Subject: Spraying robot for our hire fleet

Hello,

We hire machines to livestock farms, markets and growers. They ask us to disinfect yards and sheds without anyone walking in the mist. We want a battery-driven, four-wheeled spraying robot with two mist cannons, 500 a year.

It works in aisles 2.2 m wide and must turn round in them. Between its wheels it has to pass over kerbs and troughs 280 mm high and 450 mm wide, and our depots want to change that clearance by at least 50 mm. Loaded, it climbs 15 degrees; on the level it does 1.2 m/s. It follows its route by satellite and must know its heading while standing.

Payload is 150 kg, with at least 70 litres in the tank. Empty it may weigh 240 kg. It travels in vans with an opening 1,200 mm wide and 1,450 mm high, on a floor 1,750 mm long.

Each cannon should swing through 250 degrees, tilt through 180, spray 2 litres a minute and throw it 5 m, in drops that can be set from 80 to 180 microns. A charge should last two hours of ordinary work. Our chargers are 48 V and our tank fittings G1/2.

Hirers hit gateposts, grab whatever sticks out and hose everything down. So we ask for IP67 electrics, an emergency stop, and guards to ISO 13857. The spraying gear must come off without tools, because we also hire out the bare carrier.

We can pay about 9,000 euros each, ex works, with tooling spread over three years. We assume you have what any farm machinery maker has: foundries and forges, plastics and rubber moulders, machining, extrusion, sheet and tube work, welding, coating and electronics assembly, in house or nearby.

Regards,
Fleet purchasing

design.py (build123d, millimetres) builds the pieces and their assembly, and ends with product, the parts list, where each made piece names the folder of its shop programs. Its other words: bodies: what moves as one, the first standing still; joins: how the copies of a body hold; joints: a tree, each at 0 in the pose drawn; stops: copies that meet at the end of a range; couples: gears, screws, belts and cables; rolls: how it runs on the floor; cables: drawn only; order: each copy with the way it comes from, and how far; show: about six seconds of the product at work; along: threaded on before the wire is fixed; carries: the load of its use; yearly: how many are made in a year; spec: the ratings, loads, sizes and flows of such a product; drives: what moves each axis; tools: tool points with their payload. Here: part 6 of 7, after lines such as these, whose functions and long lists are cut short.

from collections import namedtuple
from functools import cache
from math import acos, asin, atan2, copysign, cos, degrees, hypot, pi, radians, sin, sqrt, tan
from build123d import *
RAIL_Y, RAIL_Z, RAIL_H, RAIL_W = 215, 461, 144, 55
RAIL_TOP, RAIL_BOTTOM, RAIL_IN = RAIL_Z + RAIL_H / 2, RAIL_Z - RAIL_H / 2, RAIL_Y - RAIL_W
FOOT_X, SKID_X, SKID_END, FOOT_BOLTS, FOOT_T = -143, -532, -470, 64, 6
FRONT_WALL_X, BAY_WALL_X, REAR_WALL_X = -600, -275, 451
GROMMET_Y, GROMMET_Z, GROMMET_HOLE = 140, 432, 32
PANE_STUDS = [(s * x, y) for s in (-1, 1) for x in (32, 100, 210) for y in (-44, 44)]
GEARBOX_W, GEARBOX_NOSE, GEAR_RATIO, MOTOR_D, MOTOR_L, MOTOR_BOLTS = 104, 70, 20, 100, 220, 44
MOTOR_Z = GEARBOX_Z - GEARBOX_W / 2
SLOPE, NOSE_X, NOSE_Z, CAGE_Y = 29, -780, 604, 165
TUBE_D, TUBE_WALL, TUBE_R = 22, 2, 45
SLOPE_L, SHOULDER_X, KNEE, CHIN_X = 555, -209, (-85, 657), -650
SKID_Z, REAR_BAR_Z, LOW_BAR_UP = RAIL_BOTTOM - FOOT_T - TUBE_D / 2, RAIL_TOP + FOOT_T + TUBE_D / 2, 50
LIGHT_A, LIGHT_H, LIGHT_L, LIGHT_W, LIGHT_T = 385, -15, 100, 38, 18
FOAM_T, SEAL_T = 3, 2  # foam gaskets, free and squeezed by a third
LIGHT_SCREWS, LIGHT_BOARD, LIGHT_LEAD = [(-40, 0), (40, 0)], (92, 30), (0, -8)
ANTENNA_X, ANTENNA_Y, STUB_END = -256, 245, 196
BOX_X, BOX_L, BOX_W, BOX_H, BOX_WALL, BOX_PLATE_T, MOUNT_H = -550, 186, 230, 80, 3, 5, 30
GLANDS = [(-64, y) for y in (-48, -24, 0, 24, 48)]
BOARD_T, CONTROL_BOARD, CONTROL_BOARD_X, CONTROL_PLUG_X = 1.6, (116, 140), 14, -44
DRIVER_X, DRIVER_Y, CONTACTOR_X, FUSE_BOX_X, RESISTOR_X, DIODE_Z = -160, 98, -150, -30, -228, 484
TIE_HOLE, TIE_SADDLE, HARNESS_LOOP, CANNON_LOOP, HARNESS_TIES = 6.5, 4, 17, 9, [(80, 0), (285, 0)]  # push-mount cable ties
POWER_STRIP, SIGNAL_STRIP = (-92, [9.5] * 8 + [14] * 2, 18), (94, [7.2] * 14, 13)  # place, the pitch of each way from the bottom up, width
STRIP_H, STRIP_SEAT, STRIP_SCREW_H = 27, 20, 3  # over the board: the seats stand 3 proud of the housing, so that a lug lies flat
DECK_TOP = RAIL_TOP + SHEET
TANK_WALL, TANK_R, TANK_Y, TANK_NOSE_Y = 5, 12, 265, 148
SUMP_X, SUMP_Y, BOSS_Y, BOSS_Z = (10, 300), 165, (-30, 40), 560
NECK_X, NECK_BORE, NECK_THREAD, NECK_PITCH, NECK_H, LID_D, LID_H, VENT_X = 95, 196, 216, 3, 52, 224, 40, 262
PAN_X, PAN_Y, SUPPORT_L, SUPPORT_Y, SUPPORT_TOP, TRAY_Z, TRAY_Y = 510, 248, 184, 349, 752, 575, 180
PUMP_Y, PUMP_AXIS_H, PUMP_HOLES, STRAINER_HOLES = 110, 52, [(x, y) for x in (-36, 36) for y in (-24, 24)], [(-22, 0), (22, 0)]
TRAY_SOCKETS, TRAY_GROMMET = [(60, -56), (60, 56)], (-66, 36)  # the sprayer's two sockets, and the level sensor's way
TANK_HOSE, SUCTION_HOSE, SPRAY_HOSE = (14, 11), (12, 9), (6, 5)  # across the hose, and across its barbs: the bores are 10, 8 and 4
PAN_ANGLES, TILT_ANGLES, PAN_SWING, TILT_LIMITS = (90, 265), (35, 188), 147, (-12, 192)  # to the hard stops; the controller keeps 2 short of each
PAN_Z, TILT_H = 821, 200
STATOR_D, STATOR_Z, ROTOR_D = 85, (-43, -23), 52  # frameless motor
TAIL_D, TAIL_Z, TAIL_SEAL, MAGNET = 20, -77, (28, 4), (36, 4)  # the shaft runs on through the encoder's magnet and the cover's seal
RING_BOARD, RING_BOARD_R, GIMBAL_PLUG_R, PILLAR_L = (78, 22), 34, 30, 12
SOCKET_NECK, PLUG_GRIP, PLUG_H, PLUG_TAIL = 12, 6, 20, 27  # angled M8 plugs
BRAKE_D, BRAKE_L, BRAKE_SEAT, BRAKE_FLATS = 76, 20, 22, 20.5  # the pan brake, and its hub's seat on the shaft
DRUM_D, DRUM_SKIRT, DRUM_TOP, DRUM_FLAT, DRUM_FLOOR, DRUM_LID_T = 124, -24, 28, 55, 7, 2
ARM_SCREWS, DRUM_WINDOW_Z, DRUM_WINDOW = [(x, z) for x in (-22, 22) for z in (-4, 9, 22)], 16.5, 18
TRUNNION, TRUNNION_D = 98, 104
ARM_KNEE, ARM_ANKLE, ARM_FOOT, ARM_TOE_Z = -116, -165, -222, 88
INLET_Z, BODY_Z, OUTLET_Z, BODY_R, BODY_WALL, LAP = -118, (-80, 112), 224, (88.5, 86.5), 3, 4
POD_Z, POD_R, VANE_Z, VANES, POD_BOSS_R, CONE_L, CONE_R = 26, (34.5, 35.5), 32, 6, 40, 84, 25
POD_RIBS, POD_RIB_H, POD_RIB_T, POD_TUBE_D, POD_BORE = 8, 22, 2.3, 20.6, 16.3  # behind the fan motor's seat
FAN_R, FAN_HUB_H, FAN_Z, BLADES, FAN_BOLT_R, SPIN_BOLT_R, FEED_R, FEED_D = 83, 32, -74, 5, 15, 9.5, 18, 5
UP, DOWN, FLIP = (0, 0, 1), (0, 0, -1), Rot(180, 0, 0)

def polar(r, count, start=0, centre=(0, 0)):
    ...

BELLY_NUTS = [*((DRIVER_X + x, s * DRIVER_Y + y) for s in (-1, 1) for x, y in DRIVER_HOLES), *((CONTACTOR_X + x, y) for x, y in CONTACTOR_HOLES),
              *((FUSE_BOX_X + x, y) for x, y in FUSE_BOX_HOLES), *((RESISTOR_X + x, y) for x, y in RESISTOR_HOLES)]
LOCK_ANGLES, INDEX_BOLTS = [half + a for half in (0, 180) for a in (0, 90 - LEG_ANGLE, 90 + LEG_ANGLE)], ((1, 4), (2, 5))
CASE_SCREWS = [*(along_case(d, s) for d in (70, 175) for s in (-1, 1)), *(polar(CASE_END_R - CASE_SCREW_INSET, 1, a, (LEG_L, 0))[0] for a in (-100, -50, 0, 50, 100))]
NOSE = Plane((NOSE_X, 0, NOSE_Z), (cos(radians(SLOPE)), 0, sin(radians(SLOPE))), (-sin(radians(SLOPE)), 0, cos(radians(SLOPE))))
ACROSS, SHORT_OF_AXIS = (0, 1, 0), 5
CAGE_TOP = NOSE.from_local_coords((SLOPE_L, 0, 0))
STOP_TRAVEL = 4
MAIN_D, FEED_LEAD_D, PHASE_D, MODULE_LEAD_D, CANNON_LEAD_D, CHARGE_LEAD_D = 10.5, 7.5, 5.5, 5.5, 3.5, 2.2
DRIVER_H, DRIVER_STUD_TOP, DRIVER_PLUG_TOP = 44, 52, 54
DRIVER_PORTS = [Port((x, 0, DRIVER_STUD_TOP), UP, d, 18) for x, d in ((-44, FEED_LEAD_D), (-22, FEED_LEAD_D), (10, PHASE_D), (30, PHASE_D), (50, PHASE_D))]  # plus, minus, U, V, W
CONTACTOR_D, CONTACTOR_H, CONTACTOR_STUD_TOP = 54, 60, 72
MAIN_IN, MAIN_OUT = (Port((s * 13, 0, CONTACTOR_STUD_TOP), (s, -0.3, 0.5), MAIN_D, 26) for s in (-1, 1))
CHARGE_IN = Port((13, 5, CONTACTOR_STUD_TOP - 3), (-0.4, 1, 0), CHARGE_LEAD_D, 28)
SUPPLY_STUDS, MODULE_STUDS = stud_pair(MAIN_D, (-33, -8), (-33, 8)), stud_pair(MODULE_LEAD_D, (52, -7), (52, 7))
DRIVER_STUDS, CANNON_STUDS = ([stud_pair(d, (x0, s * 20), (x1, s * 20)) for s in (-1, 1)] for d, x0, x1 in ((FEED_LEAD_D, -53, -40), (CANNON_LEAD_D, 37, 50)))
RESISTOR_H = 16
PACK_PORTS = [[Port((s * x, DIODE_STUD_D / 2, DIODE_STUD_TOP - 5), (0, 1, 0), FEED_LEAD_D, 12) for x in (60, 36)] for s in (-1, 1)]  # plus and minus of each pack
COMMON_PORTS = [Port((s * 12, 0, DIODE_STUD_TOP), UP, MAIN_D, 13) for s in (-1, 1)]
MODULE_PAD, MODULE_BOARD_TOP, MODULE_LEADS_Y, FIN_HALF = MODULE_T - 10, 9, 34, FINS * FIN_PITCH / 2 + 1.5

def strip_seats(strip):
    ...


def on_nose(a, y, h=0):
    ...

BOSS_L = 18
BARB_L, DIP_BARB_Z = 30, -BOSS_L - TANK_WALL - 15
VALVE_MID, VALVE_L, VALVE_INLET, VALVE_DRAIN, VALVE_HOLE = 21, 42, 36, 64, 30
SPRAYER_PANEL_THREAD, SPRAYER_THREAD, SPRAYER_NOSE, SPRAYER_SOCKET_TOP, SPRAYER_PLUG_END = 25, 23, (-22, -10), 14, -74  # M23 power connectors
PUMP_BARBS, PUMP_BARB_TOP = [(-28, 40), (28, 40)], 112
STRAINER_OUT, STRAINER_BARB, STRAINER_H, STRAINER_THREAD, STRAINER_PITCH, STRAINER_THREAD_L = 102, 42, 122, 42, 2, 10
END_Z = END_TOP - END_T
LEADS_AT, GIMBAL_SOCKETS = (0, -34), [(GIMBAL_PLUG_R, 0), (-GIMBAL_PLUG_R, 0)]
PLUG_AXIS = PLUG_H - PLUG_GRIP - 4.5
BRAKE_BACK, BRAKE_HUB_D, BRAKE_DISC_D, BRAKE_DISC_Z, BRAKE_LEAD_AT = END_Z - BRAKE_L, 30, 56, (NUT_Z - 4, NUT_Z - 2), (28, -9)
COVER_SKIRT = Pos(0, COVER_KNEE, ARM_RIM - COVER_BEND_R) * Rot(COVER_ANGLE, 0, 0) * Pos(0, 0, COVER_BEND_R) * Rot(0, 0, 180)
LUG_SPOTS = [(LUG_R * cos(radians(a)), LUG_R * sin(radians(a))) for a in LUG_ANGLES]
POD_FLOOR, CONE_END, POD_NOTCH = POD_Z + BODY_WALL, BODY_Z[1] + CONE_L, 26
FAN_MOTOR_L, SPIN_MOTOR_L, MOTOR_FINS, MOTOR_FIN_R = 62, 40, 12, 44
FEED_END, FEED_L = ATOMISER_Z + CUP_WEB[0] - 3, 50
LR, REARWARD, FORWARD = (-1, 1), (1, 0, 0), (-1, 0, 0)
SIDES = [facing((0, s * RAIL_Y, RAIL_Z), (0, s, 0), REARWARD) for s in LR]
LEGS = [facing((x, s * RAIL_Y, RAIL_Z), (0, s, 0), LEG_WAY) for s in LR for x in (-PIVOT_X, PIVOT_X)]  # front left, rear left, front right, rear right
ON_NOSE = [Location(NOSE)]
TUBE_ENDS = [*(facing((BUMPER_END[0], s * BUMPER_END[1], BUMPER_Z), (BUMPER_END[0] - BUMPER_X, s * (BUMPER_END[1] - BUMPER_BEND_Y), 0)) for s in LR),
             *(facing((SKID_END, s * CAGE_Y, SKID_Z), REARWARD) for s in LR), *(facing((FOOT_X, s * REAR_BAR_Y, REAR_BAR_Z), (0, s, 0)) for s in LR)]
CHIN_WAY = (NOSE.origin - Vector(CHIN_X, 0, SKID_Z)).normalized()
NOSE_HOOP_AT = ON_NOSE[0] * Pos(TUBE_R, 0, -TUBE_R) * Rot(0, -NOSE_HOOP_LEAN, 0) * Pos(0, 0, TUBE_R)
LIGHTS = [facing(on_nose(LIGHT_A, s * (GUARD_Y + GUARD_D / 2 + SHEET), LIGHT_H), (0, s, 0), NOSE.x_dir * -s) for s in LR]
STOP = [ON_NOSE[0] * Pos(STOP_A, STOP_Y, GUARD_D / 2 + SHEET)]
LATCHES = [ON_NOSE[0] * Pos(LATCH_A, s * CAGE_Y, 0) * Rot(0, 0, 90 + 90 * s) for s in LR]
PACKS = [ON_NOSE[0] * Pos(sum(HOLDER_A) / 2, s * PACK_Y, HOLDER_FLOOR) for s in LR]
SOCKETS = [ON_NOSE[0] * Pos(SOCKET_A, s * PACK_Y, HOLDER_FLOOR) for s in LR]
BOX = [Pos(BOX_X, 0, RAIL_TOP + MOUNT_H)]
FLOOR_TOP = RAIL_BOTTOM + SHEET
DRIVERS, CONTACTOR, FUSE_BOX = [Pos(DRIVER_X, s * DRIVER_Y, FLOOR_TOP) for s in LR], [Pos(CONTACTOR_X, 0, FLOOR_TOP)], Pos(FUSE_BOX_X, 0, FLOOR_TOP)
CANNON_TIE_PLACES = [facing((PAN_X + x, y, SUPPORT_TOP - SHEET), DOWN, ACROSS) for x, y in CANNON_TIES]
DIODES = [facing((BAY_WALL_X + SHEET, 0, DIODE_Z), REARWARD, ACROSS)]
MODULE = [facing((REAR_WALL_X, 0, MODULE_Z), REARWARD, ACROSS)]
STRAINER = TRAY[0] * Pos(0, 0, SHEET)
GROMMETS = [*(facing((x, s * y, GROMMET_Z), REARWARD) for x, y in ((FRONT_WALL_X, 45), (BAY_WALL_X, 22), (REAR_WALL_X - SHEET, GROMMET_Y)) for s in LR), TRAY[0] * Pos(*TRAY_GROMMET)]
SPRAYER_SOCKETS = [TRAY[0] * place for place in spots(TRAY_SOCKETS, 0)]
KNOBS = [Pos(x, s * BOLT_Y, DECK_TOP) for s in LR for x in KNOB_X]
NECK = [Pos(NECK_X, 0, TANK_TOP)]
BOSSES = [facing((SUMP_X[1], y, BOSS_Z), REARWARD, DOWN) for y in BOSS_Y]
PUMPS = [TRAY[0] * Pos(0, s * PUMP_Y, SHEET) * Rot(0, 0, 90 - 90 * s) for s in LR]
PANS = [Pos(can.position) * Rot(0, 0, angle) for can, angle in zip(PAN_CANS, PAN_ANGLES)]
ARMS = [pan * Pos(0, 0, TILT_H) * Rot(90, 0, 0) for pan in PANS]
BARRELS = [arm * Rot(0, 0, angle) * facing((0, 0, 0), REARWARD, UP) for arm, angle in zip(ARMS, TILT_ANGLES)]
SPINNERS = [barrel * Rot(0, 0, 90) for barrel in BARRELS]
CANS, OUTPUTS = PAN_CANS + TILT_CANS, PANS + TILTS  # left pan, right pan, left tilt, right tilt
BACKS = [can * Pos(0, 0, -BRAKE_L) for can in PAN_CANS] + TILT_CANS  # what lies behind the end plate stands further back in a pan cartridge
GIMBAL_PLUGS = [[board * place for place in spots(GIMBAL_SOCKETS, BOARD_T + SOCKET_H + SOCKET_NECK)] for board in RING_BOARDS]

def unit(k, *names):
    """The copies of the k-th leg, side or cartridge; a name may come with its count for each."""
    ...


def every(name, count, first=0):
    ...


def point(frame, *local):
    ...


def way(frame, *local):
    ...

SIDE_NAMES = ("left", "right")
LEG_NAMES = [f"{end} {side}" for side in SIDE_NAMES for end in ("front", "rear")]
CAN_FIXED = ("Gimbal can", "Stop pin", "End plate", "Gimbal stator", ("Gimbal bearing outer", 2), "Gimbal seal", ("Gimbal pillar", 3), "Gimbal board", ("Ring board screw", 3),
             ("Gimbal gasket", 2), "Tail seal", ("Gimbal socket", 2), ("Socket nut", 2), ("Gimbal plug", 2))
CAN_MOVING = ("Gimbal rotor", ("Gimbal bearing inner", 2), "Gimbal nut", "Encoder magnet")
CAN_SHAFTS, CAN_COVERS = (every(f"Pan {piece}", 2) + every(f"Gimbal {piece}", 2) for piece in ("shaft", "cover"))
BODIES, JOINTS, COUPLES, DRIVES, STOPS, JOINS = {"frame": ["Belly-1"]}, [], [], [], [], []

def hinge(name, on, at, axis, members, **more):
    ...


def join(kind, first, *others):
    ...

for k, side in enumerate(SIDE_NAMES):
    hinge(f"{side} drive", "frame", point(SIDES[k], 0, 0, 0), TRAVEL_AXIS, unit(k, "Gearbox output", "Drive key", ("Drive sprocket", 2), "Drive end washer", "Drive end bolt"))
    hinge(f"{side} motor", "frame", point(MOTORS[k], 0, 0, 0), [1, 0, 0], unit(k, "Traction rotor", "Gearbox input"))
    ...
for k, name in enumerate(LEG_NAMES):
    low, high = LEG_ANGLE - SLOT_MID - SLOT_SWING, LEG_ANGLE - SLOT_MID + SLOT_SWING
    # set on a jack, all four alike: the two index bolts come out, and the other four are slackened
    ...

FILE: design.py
for k, side in enumerate(SIDE_NAMES):
    heading = (PAN_ANGLES[k] + 180 * k) % 360  # of the barrel, from straight to the rear
    hinge(f"{side} pan", "frame", point(PANS[k], 0, 0, 0), [0, 0, 1], [CAN_SHAFTS[k], *unit(k, *CAN_MOVING), CAN_COVERS[k + 2], *unit(k + 2, *CAN_FIXED), *unit(
        k, "Brake hub", "Pan drum", ("Drum screw", 4), "Drum lid", ("Drum lid screw", 3), "Arm", "Foot plate", ("Arm screw", len(ARM_SCREWS)), "Arm cover", ("Arm cover screw", 2), ("Tie mount", 2),
        ("Tie mount screw", 2), "Tilt cap", ("Cap screw", 4), ("End plate screw", 4), ("Tilt can screw", 4))], range=[-PAN_SWING - heading, PAN_SWING - heading])
    hinge(f"{side} tilt", f"{side} pan", point(ARMS[k], 0, 0, 0), way(ARMS[k], 0, 0, 1), [CAN_SHAFTS[k + 2], *unit(k + 2, *CAN_MOVING), *unit(
        k, "Barrel", ("Trunnion screw", 4), ("Trunnion washer", 4), "Inlet grille", "Balance ring", "Nozzle", ("Barrel screw", 8), "Fan motor", ("Fan motor screw", 4), "Pod cone", ("Cone screw", 3), "Atomiser motor",
        ("Fan motor washer", 4), ("Atomiser motor screw", 2), "Feed tube")], range=[limit - TILT_ANGLES[k] for limit in TILT_LIMITS])
    for joint, pair in zip(JOINTS[-2:], (unit(k, "Pan drum", "Stop pin"), [f"Barrel-{k + 1}", f"Stop pin-{k + 3}"])):
        STOPS += [{"joint": joint["name"], "at": end, "between": pair} for end in joint["range"]]
    # the blades are right-handed, so the fan turns left-handed about the air's way
    hinge(f"{side} fan", f"{side} tilt", point(BARRELS[k], 0, 0, 0), way(BARRELS[k], 0, 0, -1), unit(k, "Fan rotor", "Fan key", "Fan bush", "Fan", "Fan washer", "Fan nut"))
    hinge(f"{side} atomiser", f"{side} tilt", point(BARRELS[k], 0, 0, 0), way(BARRELS[k], 0, 0, 1), unit(k, "Atomiser rotor", "Atomiser hub", "Atomiser", ("Atomiser set screw", 2), ("Atomiser screw", 2)))
    hinge(f"{side} pump", "frame", point(PUMPS[k], 0, 0, PUMP_AXIS_H), [0, 1, 0], unit(k, "Pump rotor"))
    hinge(f"{side} latch", "frame", point(LATCHES[k], 0, 0, 0), way(LATCHES[k], 0, 0, 1), unit(k, "Latch"), holds_by=unit(k, "Wave washer", "Latch"))
    BODIES[f"{side} pack"] = unit(k, "Battery pack")
    JOINTS.append({"name": f"{side} pack", "type": "slide", "on": "frame", "moves": f"{side} pack", "at": point(PACKS[k], 0, 0, 0), "axis": way(PACKS[k], 0, 0, 1),
                   "range": [0, 200], "comes_out": True, "holds_by": "hand", "after": {f"{side} latch": 90}})  # it sits by its weight, under the latch
    # Pan and tilt are direct drives; their board measures the current and limits it to 2.5 A, the peak. The barrel is balanced about the tilt axis: unpowered, the seals' drag holds it there.
    # The head hangs to one side of the pan axis, with 3 N m for each g across it. So a brake of 4 N m holds the pan whenever it stands still or loses power,
    # on any slope and through jolts of 1.3 g; its board lifts it only while the cannon pans, when a slope of 15 degrees takes 0.8 N m of the motor.
    # The atomiser's 58 mm rim gives drops of 60 um at full speed and 200 um at 6300 rpm.
    DRIVES += [{"joint": f"{side} pan", "by": unit(k, "Gimbal stator", "Gimbal rotor"), "rated": 1.4, "peak": 2.5, "speed": 90, "brake": True},
               {"joint": f"{side} tilt", "by": unit(k + 2, "Gimbal stator", "Gimbal rotor"), "rated": 1.4, "peak": 2.5, "speed": 90},
               {"joint": f"{side} fan", "by": unit(k, "Fan motor", "Fan rotor"), "rated": 0.3, "peak": 0.6, "speed": 72000},
               {"joint": f"{side} atomiser", "by": unit(k, "Atomiser motor", "Atomiser rotor"), "rated": 0.08, "peak": 0.12, "speed": 126000},
               {"joint": f"{side} pump", "by": unit(k, "Pump", "Pump rotor"), "rated": 1, "peak": 2, "speed": 1800}]
    join("overmould", *unit(k, "Fan", "Fan bush"))
    join("glue", *unit(k, "Pan shaft", "Brake hub"))  # retaining compound takes the play out of the flats
    join("glue", *unit(k, "Pod cone", "Feed tube"))
    join("glue", *unit(k, "Inlet grille", "Balance ring"))
    join("glue", *unit(k, "Latch post", "Latch screw"))  # thread locker keeps the wave washer's squeeze
    join("snap", "Belly-1", f"Harness tie-{k + 1}")
    join("snap", "Support top-1", f"Cannon tie-{k + 1}")
    join("weld", f"Side tube-{k + 1}", "Nose hoop-1", "Top hoop-1", "Low bar-1", "Rear bar-1", "Panel strip-1", "Panel strip-2", *unit(k, "Guard", "Cage foot", "Latch post", "Antenna stub"))  # MIG
    join("weld", "Rear bar-1", f"Cage foot-{k + 3}")
    join("weld", *unit(k, "Guard", "Light bracket"))
    join("weld", f"Bumper stay-{k + 1}", "Bumper-1", f"Bumper flange-{k + 1}")
    join("weld", "Handle-1", f"Handle flange-{k + 1}")
    join("weld", f"Support plate-{k + 1}", "Support top-1", "Pump tray-1", "Sprayer deck-1")
    for n, tube in enumerate(("Bumper-1", f"Side tube-{k + 1}", "Rear bar-1")):
        join("press", tube, f"Tube plug-{2 * n + k + 1}")
    join("press", f"Panel strip-{k + 1}", *unit(k, ("Panel nut", 2)))
for k in range(4):
    join("glue", *unit(k, "Gimbal can", "Gimbal stator"))  # retaining compound
    join("glue", CAN_SHAFTS[k], *unit(k, "Gimbal rotor"))
    join("glue", *unit(k, "Brake hub" if k < 2 else "Gimbal nut", "Encoder magnet"))
    join("glue", CAN_SHAFTS[k], *unit(k, "Gimbal nut"))  # thread locker keeps the bearings' preload
    join("glue", "Box plate-1", f"Control pillar-{k + 1}")  # thread sealant shuts the hole
    join("press", *unit(k, "Gimbal can", "Stop pin"))
    join("press", f"Gimbal can-{k + 1}", f"Gimbal bearing outer-{2 * k + 1}", f"Gimbal seal-{k + 1}")
    join("press", f"End plate-{k + 1}", f"Gimbal bearing outer-{2 * k + 2}")
    join("press", CAN_COVERS[k], *unit(k, "Tail seal"))
    join("solder", *unit(k, "Gimbal board", ("Gimbal socket", 2)))
    join("press", *unit(k, "Tank foot", "Foot insert"))
join("weld", "Belly-1", "Front deck-1", "Front brace-1", "Doubler-1", "Doubler-3")
join("weld", "Guard-2", "Stop bracket-1")
join("weld", "Holder floor-1", "Left holder side-1", "Right holder side-1", "Holder divider-1")
join("weld", "Tank-1", "Tank neck-1", "Tank vent-1", *every("Tank boss", 2), *every("Tank foot", 4))  # spin welds
join("press", "Belly-1", *every("Belly nut", len(BELLY_NUTS) + 2))  # self-clinching
join("press", "Tank cap-1", "Cap gasket-1")
join("solder", "Module board-1", "Power strip-1", "Signal strip-1")
join("glue", "Module housing-1", "Module potting-1")
for k in range(len(KNOBS)):
    join("glue", *unit(k, "Clamp knob", "Knob stud"))  # thread locker
BODIES.update({"tank cap": ["Tank cap-1", "Cap gasket-1"], "strainer cap": ["Strainer cap-1"], "stop button": ["Stop button-1"]})
JOINTS += [{"name": "tank cap", "type": "screw", "on": "frame", "moves": "tank cap", "at": point(NECK[0], 0, 0, 0), "axis": list(UP), "pitch": NECK_PITCH, "range": [0, 6 * 360],
            "comes_out": True, "holds_by": ["Cap gasket-1", "Tank neck-1"]},
           {"name": "strainer cap", "type": "screw", "on": "frame", "moves": "strainer cap", "at": point(STRAINER, 0, 0, 0), "axis": list(UP), "pitch": STRAINER_PITCH, "range": [0, 6 * 360],
            "comes_out": True, "holds_by": ["Strainer cap-1", "Strainer-1"]},
           {"name": "stop button", "type": "slide", "on": "frame", "moves": "stop button", "at": point(STOP[0], 0, 0, 0), "axis": way(STOP[0], 0, 0, -1), "range": [0, STOP_TRAVEL],
            "holds_by": ["Stop button-1", "Stop switch-1"]}]
# At 0 the tank feeds the strainer. At 90 the tank is shut and the strainer runs empty, so that it opens dry. At 180 the tank drains, down to its sump's floor.
hinge("valve", "frame", point(STRAINER, 0, 0, -VALVE_MID), [0, -1, 0], ["Valve lever-1"], range=[0, 180], holds_by=["Valve lever-1", "Valve-1"])


def put(names, direction=None, travel=0):
    names = [names] if isinstance(names, str) else names
    return {"put": names, **({"from": list(direction), "travel": travel} if direction else {})}


def put_by(names, *moves):
    return {"put": [names] if isinstance(names, str) else names, "path": [list(move) for move in moves]}


def group(name, *steps):
    return {"group": name, "steps": list(steps)}


def threaded(name):
    return {"put": [name], "in_place": "threaded"}


def bearing(place, n):
    return [f"{place} bearing outer-{n}", f"{place} bearing inner-{n}"]


def idler_group(n, onto_pin):
    return group(f"idler {n + 1}", put(unit(n, "Idler pin")), put(unit(n, "Idler"), onto_pin, 25))


def leg_steps(k):
    """Built on the bench: the pivot on the plate; axle, idler and chain in the open case, where a mandrel through the cap's hole holds the small sprocket.
    The plain end of the pivot shaft pushes the mandrel out as the leg closes; then the keyways are turned into line, and the key slides in through that hole."""
    out, inward, one, two = way(LEGS[k], 0, 0, 1), way(LEGS[k], 0, 0, -1), 2 * k + 1, 2 * k + 2
    name, of = LEG_NAMES[k], lambda *names: unit(k, *names)
    keys = lambda piece, count, z: [put_by(copy, way(LEGS[k], x, 0, 0), way(LEGS[k], 0, 0, z)) for copy, x in zip(of((piece, count)), (5, -5))]
    first, second = ("Rail sprocket", "Sleeve")[::1 - 2 * (k % 2)]
    bolts = {True: iter(of(("Index bolt", 2))), False: iter(of(("Lock bolt", 4)))}
    past_leg = zip(of(("Lock washer", 6)), [(0, 110), (0, 80), *polar(80, 6)[2:5], (0, -80)])
    return [
        group(f"{name} pivot", put(of("Pivot housing")), put(bearing("Pivot", one), inward, 40), put(of("Pivot shaft"), out, 120), put(bearing("Pivot", two), out, 50),
              put(f"Pivot shim-{one}", inward, 60), put(f"Pivot shim-{two}", out, 40), *keys("Pivot key", 1, -60), put(of("Pivot seal"), inward, 60),
              put(of(first), inward, 60), put(of(second), inward, 40), put(f"Shaft end washer-{one}", inward, 20), put(f"Shaft end bolt-{one}", inward, 30),
              put(of("Leg plate"), out, 50), put(of(("Pivot housing screw", 6)), out, 50), put(of(("Case dowel", 2)), out, 20)),
        group(f"{name} hub", put(of("Hub")), put(of(("Wheel stud", 4)), inward, 60)),
        group(f"{name} leg", put(of("Leg case")), put(of("Axle housing"), out, 20), put(of(("Axle housing screw", 6)), inward, 70), put(bearing("Axle", one), inward, 80),
              put(of("Axle"), out, 120), put(bearing("Axle", two), out, 80), put(f"Axle shim-{one}", inward, 70), put(f"Axle shim-{two}", out, 70),
              *keys("Wheel sprocket key", 2, -60), *keys("Hub key", 2, 60), put(of("Axle seal"), out, 60), put(f"@{name} hub", out, 60), put(f"Axle end washer-{two}", out, 20),
              put(f"Axle end bolt-{two}", out, 40), put(of("Wheel sprocket"), inward, 60), put(f"Axle end washer-{one}", inward, 30), put(f"Axle end bolt-{one}", inward, 50),
              put(of("Leg spacer"), inward, 50), idler_group(k, out), put(f"@idler {k + 1}", inward, 40), put(of("Slot washer"), out, 20), put(of("Leg idler screw"), out, 50),
              put(of("Leg sprocket"), inward, 40), threaded(f"Leg chain-{k + 1}"),
              put(of("Leg gasket"), inward, 20), put(f"@{name} pivot", inward, 50), put(of(("Case screw", len(CASE_SCREWS))), inward, 60), put(of(("Case end screw", 3)), out, 50),
              put(of("Leg sprocket key"), out, 50), put(f"Shaft end washer-{two}", out, 30), put(f"Shaft end bolt-{two}", out, 50), put(of("Pivot cap"), out, 20)),
        put(f"@{name} leg", out, 80), put_by(of("Lock ring"), *([way(LEGS[k], 0, 0, -80), (0, 0, 170)] if k % 2 else [way(LEGS[k], 0, 0, -130), (-130, 0, 0), (0, 0, -170)])),
        *(put_by(copy, way(LEGS[k], 0, 0, 26), way(LEGS[k], *aside, 0), way(LEGS[k], 0, 0, 200))
          for n, (washer, aside) in enumerate(past_leg) for copy in (washer, next(bolts[n in INDEX_BOLTS[k // 2]])))]


def gearmotor_steps(k):
    out, inward, side, of = way(SIDES[k], 0, 0, 1), way(SIDES[k], 0, 0, -1), SIDE_NAMES[k], lambda *names: unit(k, *names)
    return [
        group(f"{side} motor mount", put(of("Motor plate")), put(of(("Post", 4)), out, 20)),
        group(f"{side} gearmotor", put(of("Gearbox", "Gearbox output", "Gearbox input")), put(of("Traction motor", "Traction rotor"), REARWARD, 60), put(of(("Motor screw", 4)), REARWARD, 250),
              put(f"@{side} motor mount", out, 70), put(of(("Gearbox bolt", 4)), out, 90), put_by(of("Drive key"), (5, 0, 0), way(SIDES[k], 0, 0, 80)),
              put(f"Drive sprocket-{2 * k + 2}", out, 80), put(f"Drive sprocket-{2 * k + 1}", out, 60), put(of("Drive end washer"), out, 30), put(of("Drive end bolt"), out, 50)),
        put_by(f"@{side} gearmotor", way(SIDES[k], 0, 0, -58), (0, 0, 160)), put(of(("Post bolt", 4)), out, 30), *map(threaded, of(("Rail chain", 2)))]


def idler_steps(k):
    out, of, steps = way(SIDES[k], 0, 0, 1), lambda *names: unit(k, *names), []
    for n, spacer, to_middle in ((4 + 2 * k, f"Short spacer-{k + 1}", 30), (5 + 2 * k, f"Long spacer-{k + 1}", -10)):
        clear = [(to_middle, 0, 0), way(SIDES[k], 0, 0, -70), (0, 0, 160)]
        steps += [put_by(spacer, way(SIDES[k], 0, 0, -1), *clear), idler_group(n, out), put_by(f"@idler {n + 1}", *clear)]
    return [*steps, put(of(("Idler cover", 2)), out, 20), put_by(of("Front idler screw"), way(SIDES[k], 0, 0, 38), (40, 0, 0), way(SIDES[k], 0, 0, 60)),
            put(of("Rear idler screw"), out, 80)]


def guard_steps(k):
    count = len(PANE_STUDS)
    return [put_by(unit(k, piece), way(SIDES[k], 0, 0, -75), (0, 0, 160)) for piece in ("Chain guard", ("Guard washer", count), ("Guard nut", count))]


def plug_step(n):
    return put(unit(n, "Tube plug"), way(TUBE_ENDS[n], 0, 0, 1), 30)


def cartridge_steps(n):
    """All but the four screws that close it."""
    front, back, of = way(CANS[n], 0, 0, 1), way(CANS[n], 0, 0, -1), lambda *names: unit(n, *names)
    brake = [put(of("Pan brake", "Brake hub"), back, 60), put(of(("Brake screw", 3)), back, 60)] if n < 2 else []
    return [put(of("Gimbal can")), put(of("Gimbal stator"), back, 40), put(bearing("Gimbal", 2 * n + 1), front, 30), put(of("Gimbal seal", "Stop pin"), front, 20),
            put(CAN_SHAFTS[n], front, 110), put(of("Gimbal rotor"), back, 90), put(f"Gimbal gasket-{2 * n + 1}", back, 60), put(of("End plate"), back, 70),
            put(bearing("Gimbal", 2 * n + 2), back, 70), put(of("Gimbal nut"), back, 60), *brake, put(of("Encoder magnet"), back, 30), put(of(("Gimbal pillar", 3)), back, 40),
            group(f"gimbal board {n + 1}", put(of("Gimbal board")), put(of(("Gimbal socket", 2)), back, 20)), put(f"@gimbal board {n + 1}", back, 30), put(of(("Ring board screw", 3)), back, 30),
            group(f"gimbal cover {n + 1}", put(CAN_COVERS[n]), put(of("Tail seal"), back, 20)),
            put(f"Gimbal gasket-{2 * n + 2}", back, 60), put(f"@gimbal cover {n + 1}", back, 60), put(of(("Socket nut", 2)), back, 20)]


def cannon_steps(k):
    """The two finished cartridges go into arm and base. The barrel is screwed to the tilt flange from inside its empty duct, and then fitted out."""
    side, of = SIDE_NAMES[k], lambda *names: unit(k, *names)
    ahead, behind, out, inward = way(BARRELS[k], 0, 0, 1), way(BARRELS[k], 0, 0, -1), way(ARMS[k], 0, 0, 1), way(ARMS[k], 0, 0, -1)
    return [
        group(f"{side} atomiser head", put(of("Pod cone")), put(of("Feed tube"), ahead, 60), put(of("Atomiser motor", "Atomiser rotor"), behind, 110), put(of(("Atomiser motor screw", 2)), ahead, 30),
              put(of("Atomiser hub"), ahead, 30), *(put_by(screw, way(SPINNERS[k], 12 * s, 0, 0), way(SPINNERS[k], 0, 0, 30)) for s, screw in zip(LR, of(("Atomiser set screw", 2)))),
              put(of("Atomiser"), ahead, 30), put(of(("Atomiser screw", 2)), ahead, 30)),
        group(f"{side} fan", put(of("Fan bush")), put(of("Fan"), ahead, 40)),  # joined in the mould
        group(f"{side} arm cover", put(of("Arm cover")), put(of(("Tie mount", 2)), way(ARMS[k] * COVER_SKIRT, 0, 0, -1), 20), put(of(("Tie mount screw", 2)), way(ARMS[k] * COVER_SKIRT, 0, 0, 1), 20)),
        group(f"{side} inlet", put(of("Inlet grille")), put(of("Balance ring"), ahead, 30)),
        group(f"{side} tilt cartridge", *cartridge_steps(k + 2), put(of(("End plate screw", 4)), out, 50)),
        group(f"{side} pan unit", *cartridge_steps(k), put(of("Pan base"), DOWN, 70), put(of(("Pan can screw", 4)), DOWN, 70), put(of("Pan drum"), UP, 40), put(of(("Drum screw", 4)), UP, 50)),
        group(f"{side} cannon", put(of("Arm")), put(f"@{side} tilt cartridge", out, 90), put(of(("Tilt can screw", 4)), inward, 30), put(of("Barrel"), inward, 60),
              *(put_by(copy, way(BARRELS[k], -30, 0, 0), way(BARRELS[k], 0, 0, -120)) for copy in of(("Trunnion washer", 4), ("Trunnion screw", 4))),
              put(of("Fan motor", "Fan rotor"), behind, 130), put(of(("Fan motor washer", 4)), ahead, 110), put(of(("Fan motor screw", 4)), ahead, 110),
              put_by(of("Fan key"), way(BARRELS[k], 5, 0, 0), way(BARRELS[k], 0, 0, -50)), put(f"@{side} fan", behind, 70), put(of("Fan washer"), behind, 40), put(of("Fan nut"), behind, 40),
              put(f"@{side} atomiser head", ahead, 20), put(of(("Cone screw", 3)), ahead, 130), put(f"@{side} inlet", behind, 20), put(of("Nozzle"), ahead, 130),
              *(put_by(screw, way(BARRELS[k], 0, 0, along), way(BARRELS[k], 0, 1.5 * spot[1], 0)) for screw, (along, spot) in zip(of(("Barrel screw", 8)), ((z, p) for z in (30, -30) for p in LUG_SPOTS))),
              put(f"@{side} pan unit", inward, 150), put(of("Foot plate"), out, 70), put(of(("Arm screw", len(ARM_SCREWS))), out, 70), put(of("Drum lid"), inward, 130), put(of(("Drum lid screw", 3)), UP, 12),
              put(f"@{side} arm cover", out, 40), put(of(("Arm cover screw", 2)), out, 30), put(unit(k + 2, ("Gimbal plug", 2)), out, 20), put(of("Tilt cap"), out, 40), put(of(("Cap screw", 4)), out, 50))]


NOSE_UP, NOSE_DOWN, TO_LEFT, TO_RIGHT = tuple(NOSE.z_dir), tuple(-NOSE.z_dir), (0, -1, 0), ACROSS
OUTWARD = (TO_LEFT, TO_RIGHT)
ORDER = [
    *(group(f"{side} rail", put(f"Rail-{k + 1}"), *(put_by(every("Weld nut", count, 13 * k + first), off, (0, -60 * LR[k], 0)) for first, count, off in (
        (0, 7, (0, 0, -2)), (7, 2, (0, 0, 2)), (9, 2, (2, 0, 0)), (11, 2, (-2, 0, 0)))),
            put(unit(k, ("Doubler", 2)), OUTWARD[1 - k], 70), put(unit(k, ("Guard stud", len(PANE_STUDS))), OUTWARD[k], 20)) for k, side in enumerate(SIDE_NAMES)),
    put("Belly-1"), put("Front deck-1", UP, 160), put("@left rail", TO_LEFT, 70), put("@right rail", TO_RIGHT, 70), put("Front brace-1", DOWN, 20),
    put(every("Belly nut", len(BELLY_NUTS)), DOWN, 20), put(every("Belly nut", 2, len(BELLY_NUTS)), FORWARD, 20),
    put(every("Grommet", 4), FORWARD, 20), put(every("Grommet", 2, 4), REARWARD, 20),
    group("module board", put("Module board-1"), put(["Power strip-1", "Signal strip-1"], REARWARD, 20)),
    group("expansion module", put("Module housing-1"), put("@module board", FORWARD, 40), put(every("Module board screw", 4), FORWARD, 30),
          {"put": ["Module potting-1"], "in_place": "poured"}),
    put("@expansion module", REARWARD, 140), put(every("Module screw", 4), FORWARD, 30),
    *(step for k in range(4) for step in leg_steps(k)), *guard_steps(0), *guard_steps(1), *idler_steps(0), *idler_steps(1), *gearmotor_steps(0), *gearmotor_steps(1),
    *(put(names, UP, 160) for names in (*(unit(k, "Traction driver", "Driver cover") for k in range(2)), unit(0, "Contactor", "Contactor cover"), unit(0, "Fuse box", "Fuse box cover"))),
    put(every("Fuse cover screw", 2), UP, 160), put("Precharge resistor-1", UP, 160), put(every("Driver screw", len(BELLY_NUTS)), UP, 160), put(every("Harness tie", 2), UP, 160),
    put_by(unit(0, "Fuse module", "Fuse module cover"), (12, 0, 0), (0, 0, 100)), put(every("Driver screw", 2, len(BELLY_NUTS)), REARWARD, 40),
    group("cage", put("Side tube-1"), put("Low bar-1", TO_RIGHT, 30), put("Side tube-2", TO_RIGHT, 30),
          put("Rear bar-1", (FOOT_X - KNEE[0], 0, REAR_BAR_Z - KNEE[1]), 30), put(every("Cage foot", 2, 2), DOWN, 20), put("Nose hoop-1", way(NOSE_HOOP_AT, 0, 0, 1), 40), put("Top hoop-1", NOSE_UP, 40), put("Guard-1", TO_LEFT, 30), put("Guard-2", TO_RIGHT, 30),
          put(every("Cage foot", 2), UP, 30), put([*every("Panel strip", 2), *every("Latch post", 2), "Stop bracket-1"], NOSE_UP, 30),
          *(put(unit(k, "Light bracket", "Antenna stub"), OUTWARD[k], 30) for k in range(2)), put(every("Panel nut", 4), NOSE_DOWN, 20), *map(plug_step, range(2, 6)),
          *(step for k in range(2) for step in (*(put(unit(k, name), OUTWARD[k], 30) for name in ("Light gasket", ("Light spacer", 2), "Light board", "Lens", "Antenna knuckle", "Antenna")),
                                                *(put(unit(k, (name, 2)), OUTWARD[1 - k], 20) for name in ("Light sealing washer", "Light screw")), put(unit(k, "Antenna screw"), OUTWARD[k], 90))),
          put(["Stop switch-1", "Stop button-1"], NOSE_UP, 40), put("Stop contacts-1", NOSE_DOWN, 30)),
    put("@cage", FORWARD, 560), put(every("Frame bolt", 4), DOWN, 40), put(every("Frame bolt", 4, 4), UP, 40),

    group("holder", put("Holder floor-1"), put("Holder divider-1", NOSE_UP, 20), put("Left holder side-1", TO_LEFT, 70), put("Right holder side-1", TO_RIGHT, 70),
          *(step for k in range(2) for step in (put(unit(k, "Pack guide"), NOSE_UP, 90), put(unit(k, ("Guide screw", 4)), OUTWARD[k], 20))),
          put(every("Pack socket", 2), NOSE_DOWN, 130), put(every("Socket screw", 4), NOSE_UP, 200)),
    put("@holder", TO_LEFT, 480), put(every("Holder bolt", 4), UP, 30),
    group("controller", put("Box plate-1"), put(every("Gland", 5), DOWN, 20), put(every("Rubber mount", 4), DOWN, 20), put(every("Box sealing washer", 4), UP, 30),
          put(every("Sealed mount screw", 4), UP, 30), put(every("Control pillar", 4), UP, 20),
          put("Control board-1", UP, 20), put(every("Control board screw", 4), UP, 20), put("Box gasket-1", UP, 30), put("Box cover-1", UP, 40), put(every("Box screw", 6), UP, 100)),
    put("@controller", TO_LEFT, 400), put(every("Mount screw", 4), DOWN, 160), put("Nose panel-1", NOSE_UP, 30), put(every("Panel screw", 4), NOSE_UP, 30),
    group("bumper", put("Bumper-1"), put(every("Bumper stay", 2), (0.62, 0, -0.78), 30), put(every("Bumper flange", 2), REARWARD, 20),
          *map(plug_step, (0, 1))),
    put("@bumper", FORWARD, 200), put(every("Flange washer", 4), FORWARD, 10), put(every("Flange bolt", 4), FORWARD, 25),
    *cannon_steps(0), *cannon_steps(1),
    group("cap", put("Tank cap-1"), put("Cap gasket-1", DOWN, 50)),
    group("tank", put("Tank-1"), put(["Tank neck-1", "Tank vent-1"], UP, 30), put(every("Tank boss", 2), REARWARD, 130), put(every("Tank foot", 4), DOWN, 60), put(every("Foot insert", 4), DOWN, 30),
          put(["Outlet barb-1", "Level sensor-1"], REARWARD, 120), put("@cap", UP, 50)),
    group("sprayer", put("Sprayer deck-1"), put("Support plate-1", UP, 20), put("Pump tray-1", REARWARD, 20), put("Support top-1", UP, 30), put("Support plate-2", REARWARD, 20),
          put(f"Grommet-{len(GROMMETS)}", DOWN, 60), put_by(every("Sprayer socket", 2), (0, 0, -18), (-10, 0, 0), (0, 0, -80)), put(every("Sprayer socket nut", 2), UP, 20),
          put(every("Cannon tie", 2), DOWN, 20), put("Strainer-1", UP, 190), put("Strainer cap-1", UP, 100), put_by(unit(0, "Pump", "Pump rotor"), (0, 0, 24), (0, -320, 0)),
          put_by(unit(1, "Pump", "Pump rotor"), (0, 0, 24), (0, 320, 0)), put(every("Pump screw", 10), DOWN, 60), put(["Valve-1", "Valve lever-1"], DOWN, 60),
          put("@tank", UP, 250), put(every("Tank screw", 4), DOWN, 30), put("@left cannon", UP, 80), put("@right cannon", UP, 80),
          *(put_by(unit(k, ("Base screw", 4)), (0, 0, -40), (0, 250 * s, 0)) for k, s in enumerate(LR)), put(every("Gimbal plug", 4), DOWN, 12)),
    put("@sprayer", REARWARD, 900), put(every("Sprayer plug", 2), DOWN, 130),
    *(step for k in range(len(KNOBS)) for step in (group(f"knob {k + 1}", put(unit(k, "Clamp knob")), put(unit(k, "Knob stud"), DOWN, 20)), put_by(f"@knob {k + 1}", (0, 0, 13), (0, 200 * LR[k // 3], 0)))),
    group("handle", put("Handle-1"), put(every("Handle flange", 2), FORWARD, 20)), put("@handle", REARWARD, 60), put(every("Flange washer", 4, 4), REARWARD, 10), put(every("Flange bolt", 4, 4), REARWARD, 25),
    *(step for k in range(4) for step in (put(unit(k, "Rim", "Tyre"), OUTWARD[k // 2], 130), put(unit(k, ("Wheel nut", 4)), OUTWARD[k // 2], 120))),
    put(every("Battery pack", 2), NOSE_UP, 300), *(put(every(name, 2), NOSE_UP, 30) for name in ("Latch", "Wave washer", "Latch screw")),
]


def run(body, frame, *stations):
    """Points of a cable on one body, each a place and a direction in that frame."""
    return [[body, point(frame, *at), way(frame, *Vector(along).normalized())] for at, along in stations]


def lead(d, finish, *runs):
    CABLES.append({"d": d, "finish": finish, "through": [station for part in runs for station in part]})


def fixed(*stations):
    return run("frame", Location(), *stations)


def from_controller(gland, aside=0, along=0):
    """From its plug on the control board, down through a gland."""
    x, y = GLANDS[gland][0] + along, GLANDS[gland][1] + aside
    return run("frame", BOX[0], ((CONTROL_PLUG_X + CONTROL_BOARD_X, y, BOX_PLATE_T + PILLAR_L + BOARD_T), UP), ((x + 17, y, 45), FORWARD), ((x, y, 26), DOWN), ((x, y, -26), DOWN))


def through_front_bay(s, z):
    return fixed(((FRONT_WALL_X - 30, s * 36, GROMMET_Z + z + 38), DOWN), ((FRONT_WALL_X, s * 45, GROMMET_Z + z), REARWARD), ((BAY_WALL_X, s * 22, GROMMET_Z + z), REARWARD))


def lane(body, frame, side, aside, over, *stations):
    """One line of a bundle that bends about side: so far aside of the bundle's middle, and so far over it."""
    return run(body, frame, *((Vector(at) + Vector(side) * aside + Vector(side).cross(Vector(along).normalized()) * over, along) for at, along in stations))


def in_conduit(s, aside=0, over=0):
    """Tied under the side tube, from the chin round the nose."""
    inward, across = Vector(ACROSS).cross(CHIN_WAY) * CONDUIT_OFF, Vector(0, s * CAGE_Y, 0)
    chin = [(NOSE.origin + across + inward - CHIN_WAY * back, CHIN_WAY) for back in (CONDUIT_CHIN, TUBE_R)]
    return lane("frame", Location(), ACROSS, aside, over, *chin, *((on_nose(a, s * CAGE_Y, -CONDUIT_OFF), NOSE.x_dir) for a in (TUBE_R, CONDUIT_END)))


def up_the_cage(s, aside, over):
    return [*fixed(((BOX_X - 76 + 2 * over, s * 96 + 2 * aside, RAIL_TOP - 58), (-0.2, s, -1.2)), ((BOX_X - 100, s * 144 + aside, RAIL_BOTTOM + 44 + over), (-0.4, s, 0))), *in_conduit(s, aside, over)]


def through_cannon(k, aside, over):
    """Up the hollow pan shaft, out of the drum, up the arm over its ribs, over the tilt cartridge and in along its hollow shaft."""
    pan, tilt = f"{SIDE_NAMES[k]} pan", f"{SIDE_NAMES[k]} tilt"
    up_shaft = lane(pan, PANS[k], REARWARD, aside, over, ((0, 0, TAIL_Z - BRAKE_L), UP), ((0, 0, -2), UP), ((0, -21, DRUM_WINDOW_Z), (0, -1, 0)))
    up_arm = lane(pan, ARMS[k], REARWARD, aside, over, ((0, DRUM_WINDOW_Z - TILT_H, DRUM_FLAT + 6), UP), ((0, -180, 88), (0, 0.3, 1)), ((0, -166, 108), (0, 1, 0.9)), ((0, ARM_KNEE, 143), (0, 1, 0.3)),
                  ((0, -80, 146), (0, 1, 0.1)), ((0, -54.5, 166), (0, 0.25, 1)))
    over_cover = lane(pan, ARMS[k], REARWARD, aside, over, ((0, -36, 184), (0, 1, 0.3)), ((0, -18, 186), (0, 1, 0)), ((0, 0, 168), DOWN), ((0, 0, 140), DOWN))
    into_pod = lane(tilt, BARRELS[k], ACROSS, aside, over, ((TRUNNION - 4, 0, 0), FORWARD), ((62, 0, 32), UP), ((54, 0, 74), (-1, 0, 2)), ((34, 0, 98), (-1, 0, 0.8)))
    return up_shaft, up_arm, over_cover, into_pod


def backward(stations):
    return [[body, at, [0 - v for v in along]] for body, at, along in reversed(stations)]


def out_of(frame, port):
    """From a covered terminal, through its sleeve."""
    return run("frame", frame, *((Vector(port.at) + Vector(port.along).normalized() * reach, port.along) for reach in (0, port.length)))


def into(frame, port):
    return backward(out_of(frame, port))


def from_gimbal_plug(n, socket):
    return run("frame" if n < 2 else f"{SIDE_NAMES[n - 2]} pan", GIMBAL_PLUGS[n][socket], ((0, -PLUG_TAIL, PLUG_AXIS), (0, -1, 0)))


def to_sprayer_plug(k, x, y):
    return run("frame", SPRAYER_SOCKETS[k], ((x, y, SPRAYER_PLUG_END), UP))


def from_sprayer_socket(k, x, y):
    return run("frame", SPRAYER_SOCKETS[k], ((x, y, SPRAYER_SOCKET_TOP), UP))


def strip_seat(strip, way_number):
    return point(MODULE[0], *strip_seats(strip)[way_number - 1], MODULE_BOARD_TOP + STRIP_SEAT + STRIP_SCREW_H)


# Rails and what hangs on them
#   48 V battery, 160 A: two packs, each through its 80 A fuse and hot-swap switch (10 mm2) to the common terminals; braking current flows back.
#   48 V drive, 160 A: from there through the contactor to the fuse box, and back from its minus bar (25 mm2). The box feeds
#     each traction driver: 36 A rated, 90 A for seconds; 60 A fuse, 10 mm2;
#     each cannon's fan and atomiser: 16 A rated on a low pack, 25 A at peak; 25 A fuse, 2.5 mm2, through two 30 A poles of that side's sprayer plug;
#     the expansion module's strip: 15 A fuse. Its board has electronic fuses that reset themselves, and that its processor switches: 5.5 A for each side's pump (1 A)
#       and two gimbal boards (1.3 A each at peak and 0.25 A for the pan brake, on M8 plugs of 4 A), through the sprayer plug's other two large poles, and 2 A for its 12 V terminals.
#   The sprayer has no other tie to the robot than its two plugs, whose small poles carry CAN and the level sensor. With the plugs and the six knobs off, it comes away and bares the fuse lid.
#   48 V logic, 2 A: the fuse module's 10 A output to the control board, which makes 12 V (contactor coil, lights), 5 V (antennas) and 3.3 V.
#   Precharge: the control board charges the drive rail through the 10 ohm resistor (5.5 A at first), and reads the rail on the same lead. The module holds pumps, gimbals and its 12 V terminals off
#     until the contactor has closed. What is left idles at 10 W at most, so the rail comes to 95% of 48 V and 94% of 42 V; it would still reach 90% with 16 W.
#     The board closes the contactor only at 90%, gives up after 2 s, and refuses to start if the rail is live while the contactor should be open.
#   Traction motors: U, V, W from their driver (6 mm2); encoder and spring brake by one cable from its plug.
#   Pan and tilt motors: three leads to the ring board behind each, which makes their 24 V (2.5 A), reads the encoder magnet, switches the pan brake's coil and passes 48 V and CAN on.
#   Fan, atomiser and pump motors: drivers built in, fed with 48 V and CAN. Level sensor: the signal strip.
#   Stop button: in series with the contactor's coil, the precharge switch and the traction drivers' enable line. It cuts drives and sprayer and lets all four brakes fall in,
#     even if the contactor should stick; the controller stays on.
# The packs hold 1728 Wh. The two hours are at a usual duty of 850 W: driving 330, and fans, atomisers and pumps at three quarters of their speed 520. Flat out they last one.
# Every stud in the bay lies under a sealed cover, the control board in a sealed box, the gimbal boards in their cartridges and the module's board in its potting;
# only the module's terminals stand open, and these are dead whenever the contactor is open.
# A cable of several cores is drawn as one line to one of its terminals; the plugs on the boards and drivers, hose clips and the ties along the cage's tubes are left out
CABLES, PLUS, MINUS, HOSE, PHASE = [], "#c01818 plastic", "black rubber", "#d9dcd6 plastic", "#e07818 plastic"
DRIVER_TOP, COIL_Z, LANE_Z = FLOOR_TOP + DRIVER_PLUG_TOP, FLOOR_TOP + 40, FLOOR_TOP + TIE_SADDLE + HARNESS_LOOP / 2
CONDUIT_D, CONDUIT_OFF, CONDUIT_CHIN, CONDUIT_END = 13, 22, 186, 230
LANES = [(0, LANE_Z), *polar(5.6, 6, 90, (0, LANE_Z))]  # in the ties along the belly: the module's minus, plus and bus, and the cannons' leads
MODULE_LANES, BUS_LANE, CANNON_LANES = (1, 0), 4, ((2, 3), (6, 5))
HOSE_WAY, BUS_WAY, LEAD_WAYS = (4.5, 0), (-5.5, 0), ((-2.5, 3.6), (-2.5, -3.6))  # in the hollow shafts
along_belly = lambda n: [((x, *LANES[n]), REARWARD) for x, _ in HARNESS_TIES]
for k, s in enumerate(LR):
    side, y = SIDE_NAMES[k], s * DRIVER_Y
    for finish, pole, port in zip((PLUS, MINUS), (14, -14), PACK_PORTS[k]):
        lead(FEED_LEAD_D, finish, run("frame", SOCKETS[k], ((0, s * pole, -26), DOWN)), into(DIODES[0], port))
    for finish, stud, port, beside, z in zip((PLUS, MINUS), DRIVER_STUDS[k], DRIVER_PORTS, (42, 52), (RAIL_Z + 6, RAIL_Z + 10)):
        x = DRIVER_X + port.at[0]
        lead(FEED_LEAD_D, finish, out_of(FUSE_BOX, stud), fixed(((FUSE_BOX_X + stud.at[0] - 26, s * (beside - 8), z), (-1, 0.5 * s, 0)), ((x + 46, s * beside, z), FORWARD),
                                                                ((x + 9, y - s * 24, RAIL_Z + 25), (-0.7, s, 0.15))), into(DRIVERS[k], port))
    plug_x, plug_y = GEARBOX_NOSE + MOTOR_L + 14, s * (RAIL_Y + MOTOR_Z + 14)
    to_motor = lambda z, lift: (((-56, s * 32, z + lift), REARWARD), ((GEARBOX_NOSE, s * 32, z + lift), REARWARD), ((plug_x, s * 32, z), REARWARD), ((plug_x + 40, (s * 32 + plug_y) / 2, z), (0, s, 0)),
                                ((plug_x, plug_y, z), FORWARD))
    for port, z in zip(DRIVER_PORTS[2:], (RAIL_Z + 24, RAIL_Z + 18, RAIL_Z + 12)):
        lead(PHASE_D, PHASE, out_of(DRIVERS[k], port), fixed(((DRIVER_X + port.at[0] + 8, y - s * 26, z + 12), (0.4, -s, 0)), *to_motor(z, 12)))
    lead(6, MINUS, fixed(((DRIVER_X + 15, y - s * 30, DRIVER_TOP - 5), REARWARD), *to_motor(RAIL_Z - 18, 0)))
    lead(CONDUIT_D, MINUS, in_conduit(s))
    lead(3.5, MINUS, from_controller(4 * k, 2 * s), up_the_cage(s, 3 * s, 0), run("frame", ON_NOSE[0], ((LIGHT_A - 50, s * (CAGE_Y + 6), -18), REARWARD)),
         run("frame", LIGHTS[k], ((*LIGHT_LEAD, -12), UP), ((*LIGHT_LEAD, SEAL_T + BOARD_T), UP)))
    lead(3.5, MINUS, from_controller(4 * k, -2 * s), up_the_cage(s, 0, -3), run("frame", ON_NOSE[0], ((SLOPE_L - 30, s * CAGE_Y, -16), REARWARD)),
         fixed(((ANTENNA_X, s * (ANTENNA_Y - 16), CAGE_TOP.Z - 28), (0, s, 0))))
    # on the robot, the leads of fan and atomiser and the cable from the module end in the sprayer's plug
    pan, tilt, tray_x, tail_z = f"{side} pan", f"{side} tilt", PAN_X + TRAY_SOCKETS[k][0], TRAY_Z + SPRAYER_PLUG_END
    for finish, stud, n, d in zip((PLUS, MINUS), CANNON_STUDS[k], CANNON_LANES[k], (-1, 1)):
        lead(CANNON_LEAD_D, finish, out_of(FUSE_BOX, stud), fixed(((FUSE_BOX_X + 63, stud.at[1], RAIL_Z - 3 - 5 * d), REARWARD), ((FUSE_BOX_X + 84 - 3 * d, s * 16, LANE_Z + 24), (0.2, -0.2 * s, -1)), *along_belly(n),
             ((REAR_WALL_X - 6, s * (GROMMET_Y + 7), GROMMET_Z - 3 * d), REARWARD), ((PAN_X + 20, s * (GROMMET_Y - 8), GROMMET_Z - 3 * d), (1, -s, 0.2))), to_sprayer_plug(k, 2.5 * d, 4 * s))
    seat = strip_seat(POWER_STRIP, 2 + 2 * k)
    lead(6, MINUS, fixed((seat, REARWARD), ((tray_x - 34, (seat[1] + TRAY_SOCKETS[k][1]) / 2, seat[2] + 12), (1, 1.5 + s, 0.8))), to_sprayer_plug(k, 0, -2 * s))
    # on the sprayer, they run on from the socket into the pod; the bus runs from plug to plug of the two gimbals, and on into the pod
    to_tie = lambda aside, drop: [*fixed(((tray_x + aside, s * 72, 700 - 2 * drop), (0, s, 1.8))),
                                  *run("frame", CANNON_TIE_PLACES[k], *(((s * x, aside, TIE_SADDLE + CANNON_LOOP / 2 + drop), (s, 0, 0)) for x in (-24, 4)))]
    to_fan = lambda aside, over: lane(tilt, BARRELS[k], ACROSS, 0.8 * aside, over, ((10, 0, 88), (-1, 0, -2)), ((0, 0, POD_FLOOR + POD_RIB_H + 3), DOWN), ((0, 0, POD_Z + 2), DOWN))
    shaft_end = PAN_Z + TAIL_Z - BRAKE_L
    for finish, (aside, over), d in zip((PLUS, MINUS), LEAD_WAYS, (-s, s)):
        lead(CANNON_LEAD_D, finish, from_sprayer_socket(k, 2.5 * d, -3 * s), to_tie(2 * d, -1.6),
             fixed(((PAN_X + 30 + 3 * d, s * (PAN_Y - 56), shaft_end + 2), (-1, 0.7 * s, -0.9)), ((PAN_X + 16 + 2.5 * d, s * (PAN_Y - 10 + d), shaft_end - 24), (-0.9, s, 0))),
             *through_cannon(k, aside, over), to_fan(aside, over))
    lead(4.5, MINUS, from_sprayer_socket(k, 0, 3 * s), to_tie(0, 2.2), backward(from_gimbal_plug(k, k)))
    lead(5, MINUS, from_sprayer_socket(k, -4, -7.5 * s), run("frame", PUMPS[k], ((s * 48, -76, 62), (-s, -0.2, 0.8)), ((s * 16, -66, 70), (-s, 1, 0))))
    up_shaft, up_arm, over_cover, into_pod = through_cannon(k, *BUS_WAY)
    lead(4.5, MINUS, from_gimbal_plug(k, 1 - k), fixed(((PAN_X - 28, s * (PAN_Y - 44), shaft_end - 32), (0.1, 0, -1)), ((PAN_X - 14, s * (PAN_Y - 24), shaft_end - 46), (0.5, s, 0.1))), up_shaft, up_arm,
         backward(from_gimbal_plug(k + 2, 1)))
    lead(4.5, MINUS, from_gimbal_plug(k + 2, 0), run(pan, ARMS[k], ((15, -42, 192), FORWARD), ((-3, -28, 194), (-0.5, 1, 0)), ((-7, -13, 190), (0, 1, -0.6))), over_cover[2:], into_pod, to_fan(*BUS_WAY))
    lead(5.5, MINUS, run(tilt, BARRELS[k], ((0, 3, POD_Z + 2), UP), ((0, 3, POD_FLOOR + POD_RIB_H + 3), UP), ((-6, 0, CONE_END - BODY_WALL - SPIN_MOTOR_L), UP)))
    for n, body in ((k, "frame"), (k + 2, pan)):
        lead(4, PHASE, run(body, CANS[n], ((*LEADS_AT, STATOR_Z[0]), DOWN)), run(body, BACKS[n], ((*LEADS_AT, END_Z - PILLAR_L), DOWN)))
    lead(2.5, PLUS, run("frame", BACKS[k], ((*BRAKE_LEAD_AT, END_Z), DOWN), ((*BRAKE_LEAD_AT, END_Z - PILLAR_L), DOWN)))
    # liquid: strainer to pump, and pump to the feed tube
    inlet, outlet = (point(PUMPS[k], *barb, PUMP_BARB_TOP) for barb in PUMP_BARBS)
    lead(SUCTION_HOSE[0], HOSE, run("frame", STRAINER, ((0, s * STRAINER_BARB, STRAINER_OUT), (0, s, 0))), fixed(((inlet[0] + 6 * s, inlet[1] - s * 36, inlet[2] + 36), (-0.3 * s, s, 0)), (inlet, DOWN)))
    lead(SPRAY_HOSE[0], HOSE, fixed((outlet, UP), ((PAN_X + s * 18, s * (PAN_Y - 76), shaft_end - 14), (-0.5 * s, s, 0)), ((PAN_X + s * 2, s * (PAN_Y - 28), shaft_end - 26), (-0.1 * s, s, 0))),
         *through_cannon(k, *HOSE_WAY), run(tilt, BARRELS[k], ((FEED_R, 0, FEED_END - FEED_L - 25), UP), ((FEED_R, 0, FEED_END - FEED_L), UP)))
# liquid: the dip hose, tank to valve, and the drain
lead(TANK_HOSE[0], HOSE, run("frame", BOSSES[0], ((0, 0, BOSS_L + DIP_BARB_Z), DOWN)), fixed(((SUMP_X[1] - 56, BOSS_Y[0], DECK_TOP + TANK_WALL + 6), (-1, 0, -1.4))))
lead(TANK_HOSE[0], HOSE, run("frame", BOSSES[0], ((0, 0, BOSS_L + BARB_L), UP)), run("frame", STRAINER, ((-VALVE_INLET, 0, -VALVE_MID), REARWARD)))
lead(TANK_HOSE[0], HOSE, run("frame", STRAINER, ((0, 0, -VALVE_DRAIN), DOWN)), fixed(((PAN_X, 0, RAIL_BOTTOM), DOWN)))
lead(MAIN_D, PLUS, out_of(DIODES[0], COMMON_PORTS[0]), into(CONTACTOR[0], MAIN_IN))
lead(MAIN_D, PLUS, out_of(CONTACTOR[0], MAIN_OUT), fixed(((FUSE_BOX_X - 66, -9, DIODE_Z - 5), (1, 0, -0.1))), into(FUSE_BOX, SUPPLY_STUDS[0]))
lead(MAIN_D, MINUS, out_of(DIODES[0], COMMON_PORTS[1]), fixed(((CONTACTOR_X, 12, DIODE_Z + 6), REARWARD), ((FUSE_BOX_X - 76, 10, DIODE_Z + 2), (1, 0, -0.2))), into(FUSE_BOX, SUPPLY_STUDS[1]))
for finish, stud, n, seat, lift in zip((PLUS, MINUS), MODULE_STUDS, MODULE_LANES, (10, 9), (4, -4)):
    lead(MODULE_LEAD_D, finish, out_of(FUSE_BOX, stud), fixed(((FUSE_BOX_X + 70, stud.at[1], RAIL_Z - 2), REARWARD), ((FUSE_BOX_X + 89, stud.at[1] * 0.7, LANE_Z + 30 + lift), (0.1, 0, -1)), *along_belly(n),
         ((REAR_WALL_X - 6, 3 - GROMMET_Y, GROMMET_Z + lift), REARWARD), ((REAR_WALL_X + 62, 12 - GROMMET_Y, GROMMET_Z + 38 + 2 * lift), (0, 0.5, 1)), (strip_seat(POWER_STRIP, seat), FORWARD)))
lead(CHARGE_LEAD_D, PLUS, from_controller(1, 1.5, 3.2), through_front_bay(-1, -8.5), fixed(((RESISTOR_X, -20, FLOOR_TOP + RESISTOR_H), (1, 0, -1))))
lead(CHARGE_LEAD_D, PLUS, fixed(((RESISTOR_X, 20, FLOOR_TOP + RESISTOR_H), UP), ((CONTACTOR_X - 24, 32, RAIL_Z - 4), (1, 0.4, 0.3))), into(CONTACTOR[0], CHARGE_IN))
lead(5.5, MINUS, from_controller(1, -2), through_front_bay(-1, 4), backward(run("frame", DIODES[0], ((-22, -23, 16), (0, -1, 0.15)))))
lead(3.5, MINUS, from_controller(1, 2.8), through_front_bay(-1, -4), fixed(((CONTACTOR_X - CONTACTOR_D / 2, 0, COIL_Z), REARWARD)))
lead(5.5, MINUS, from_controller(2), through_front_bay(1, 0), fixed(((DRIVER_X - 62, DRIVER_Y - 50, DRIVER_TOP - 2), (1, 0.5, 0.3)), ((DRIVER_X - 15, DRIVER_Y - 30, DRIVER_TOP - 5), REARWARD)))
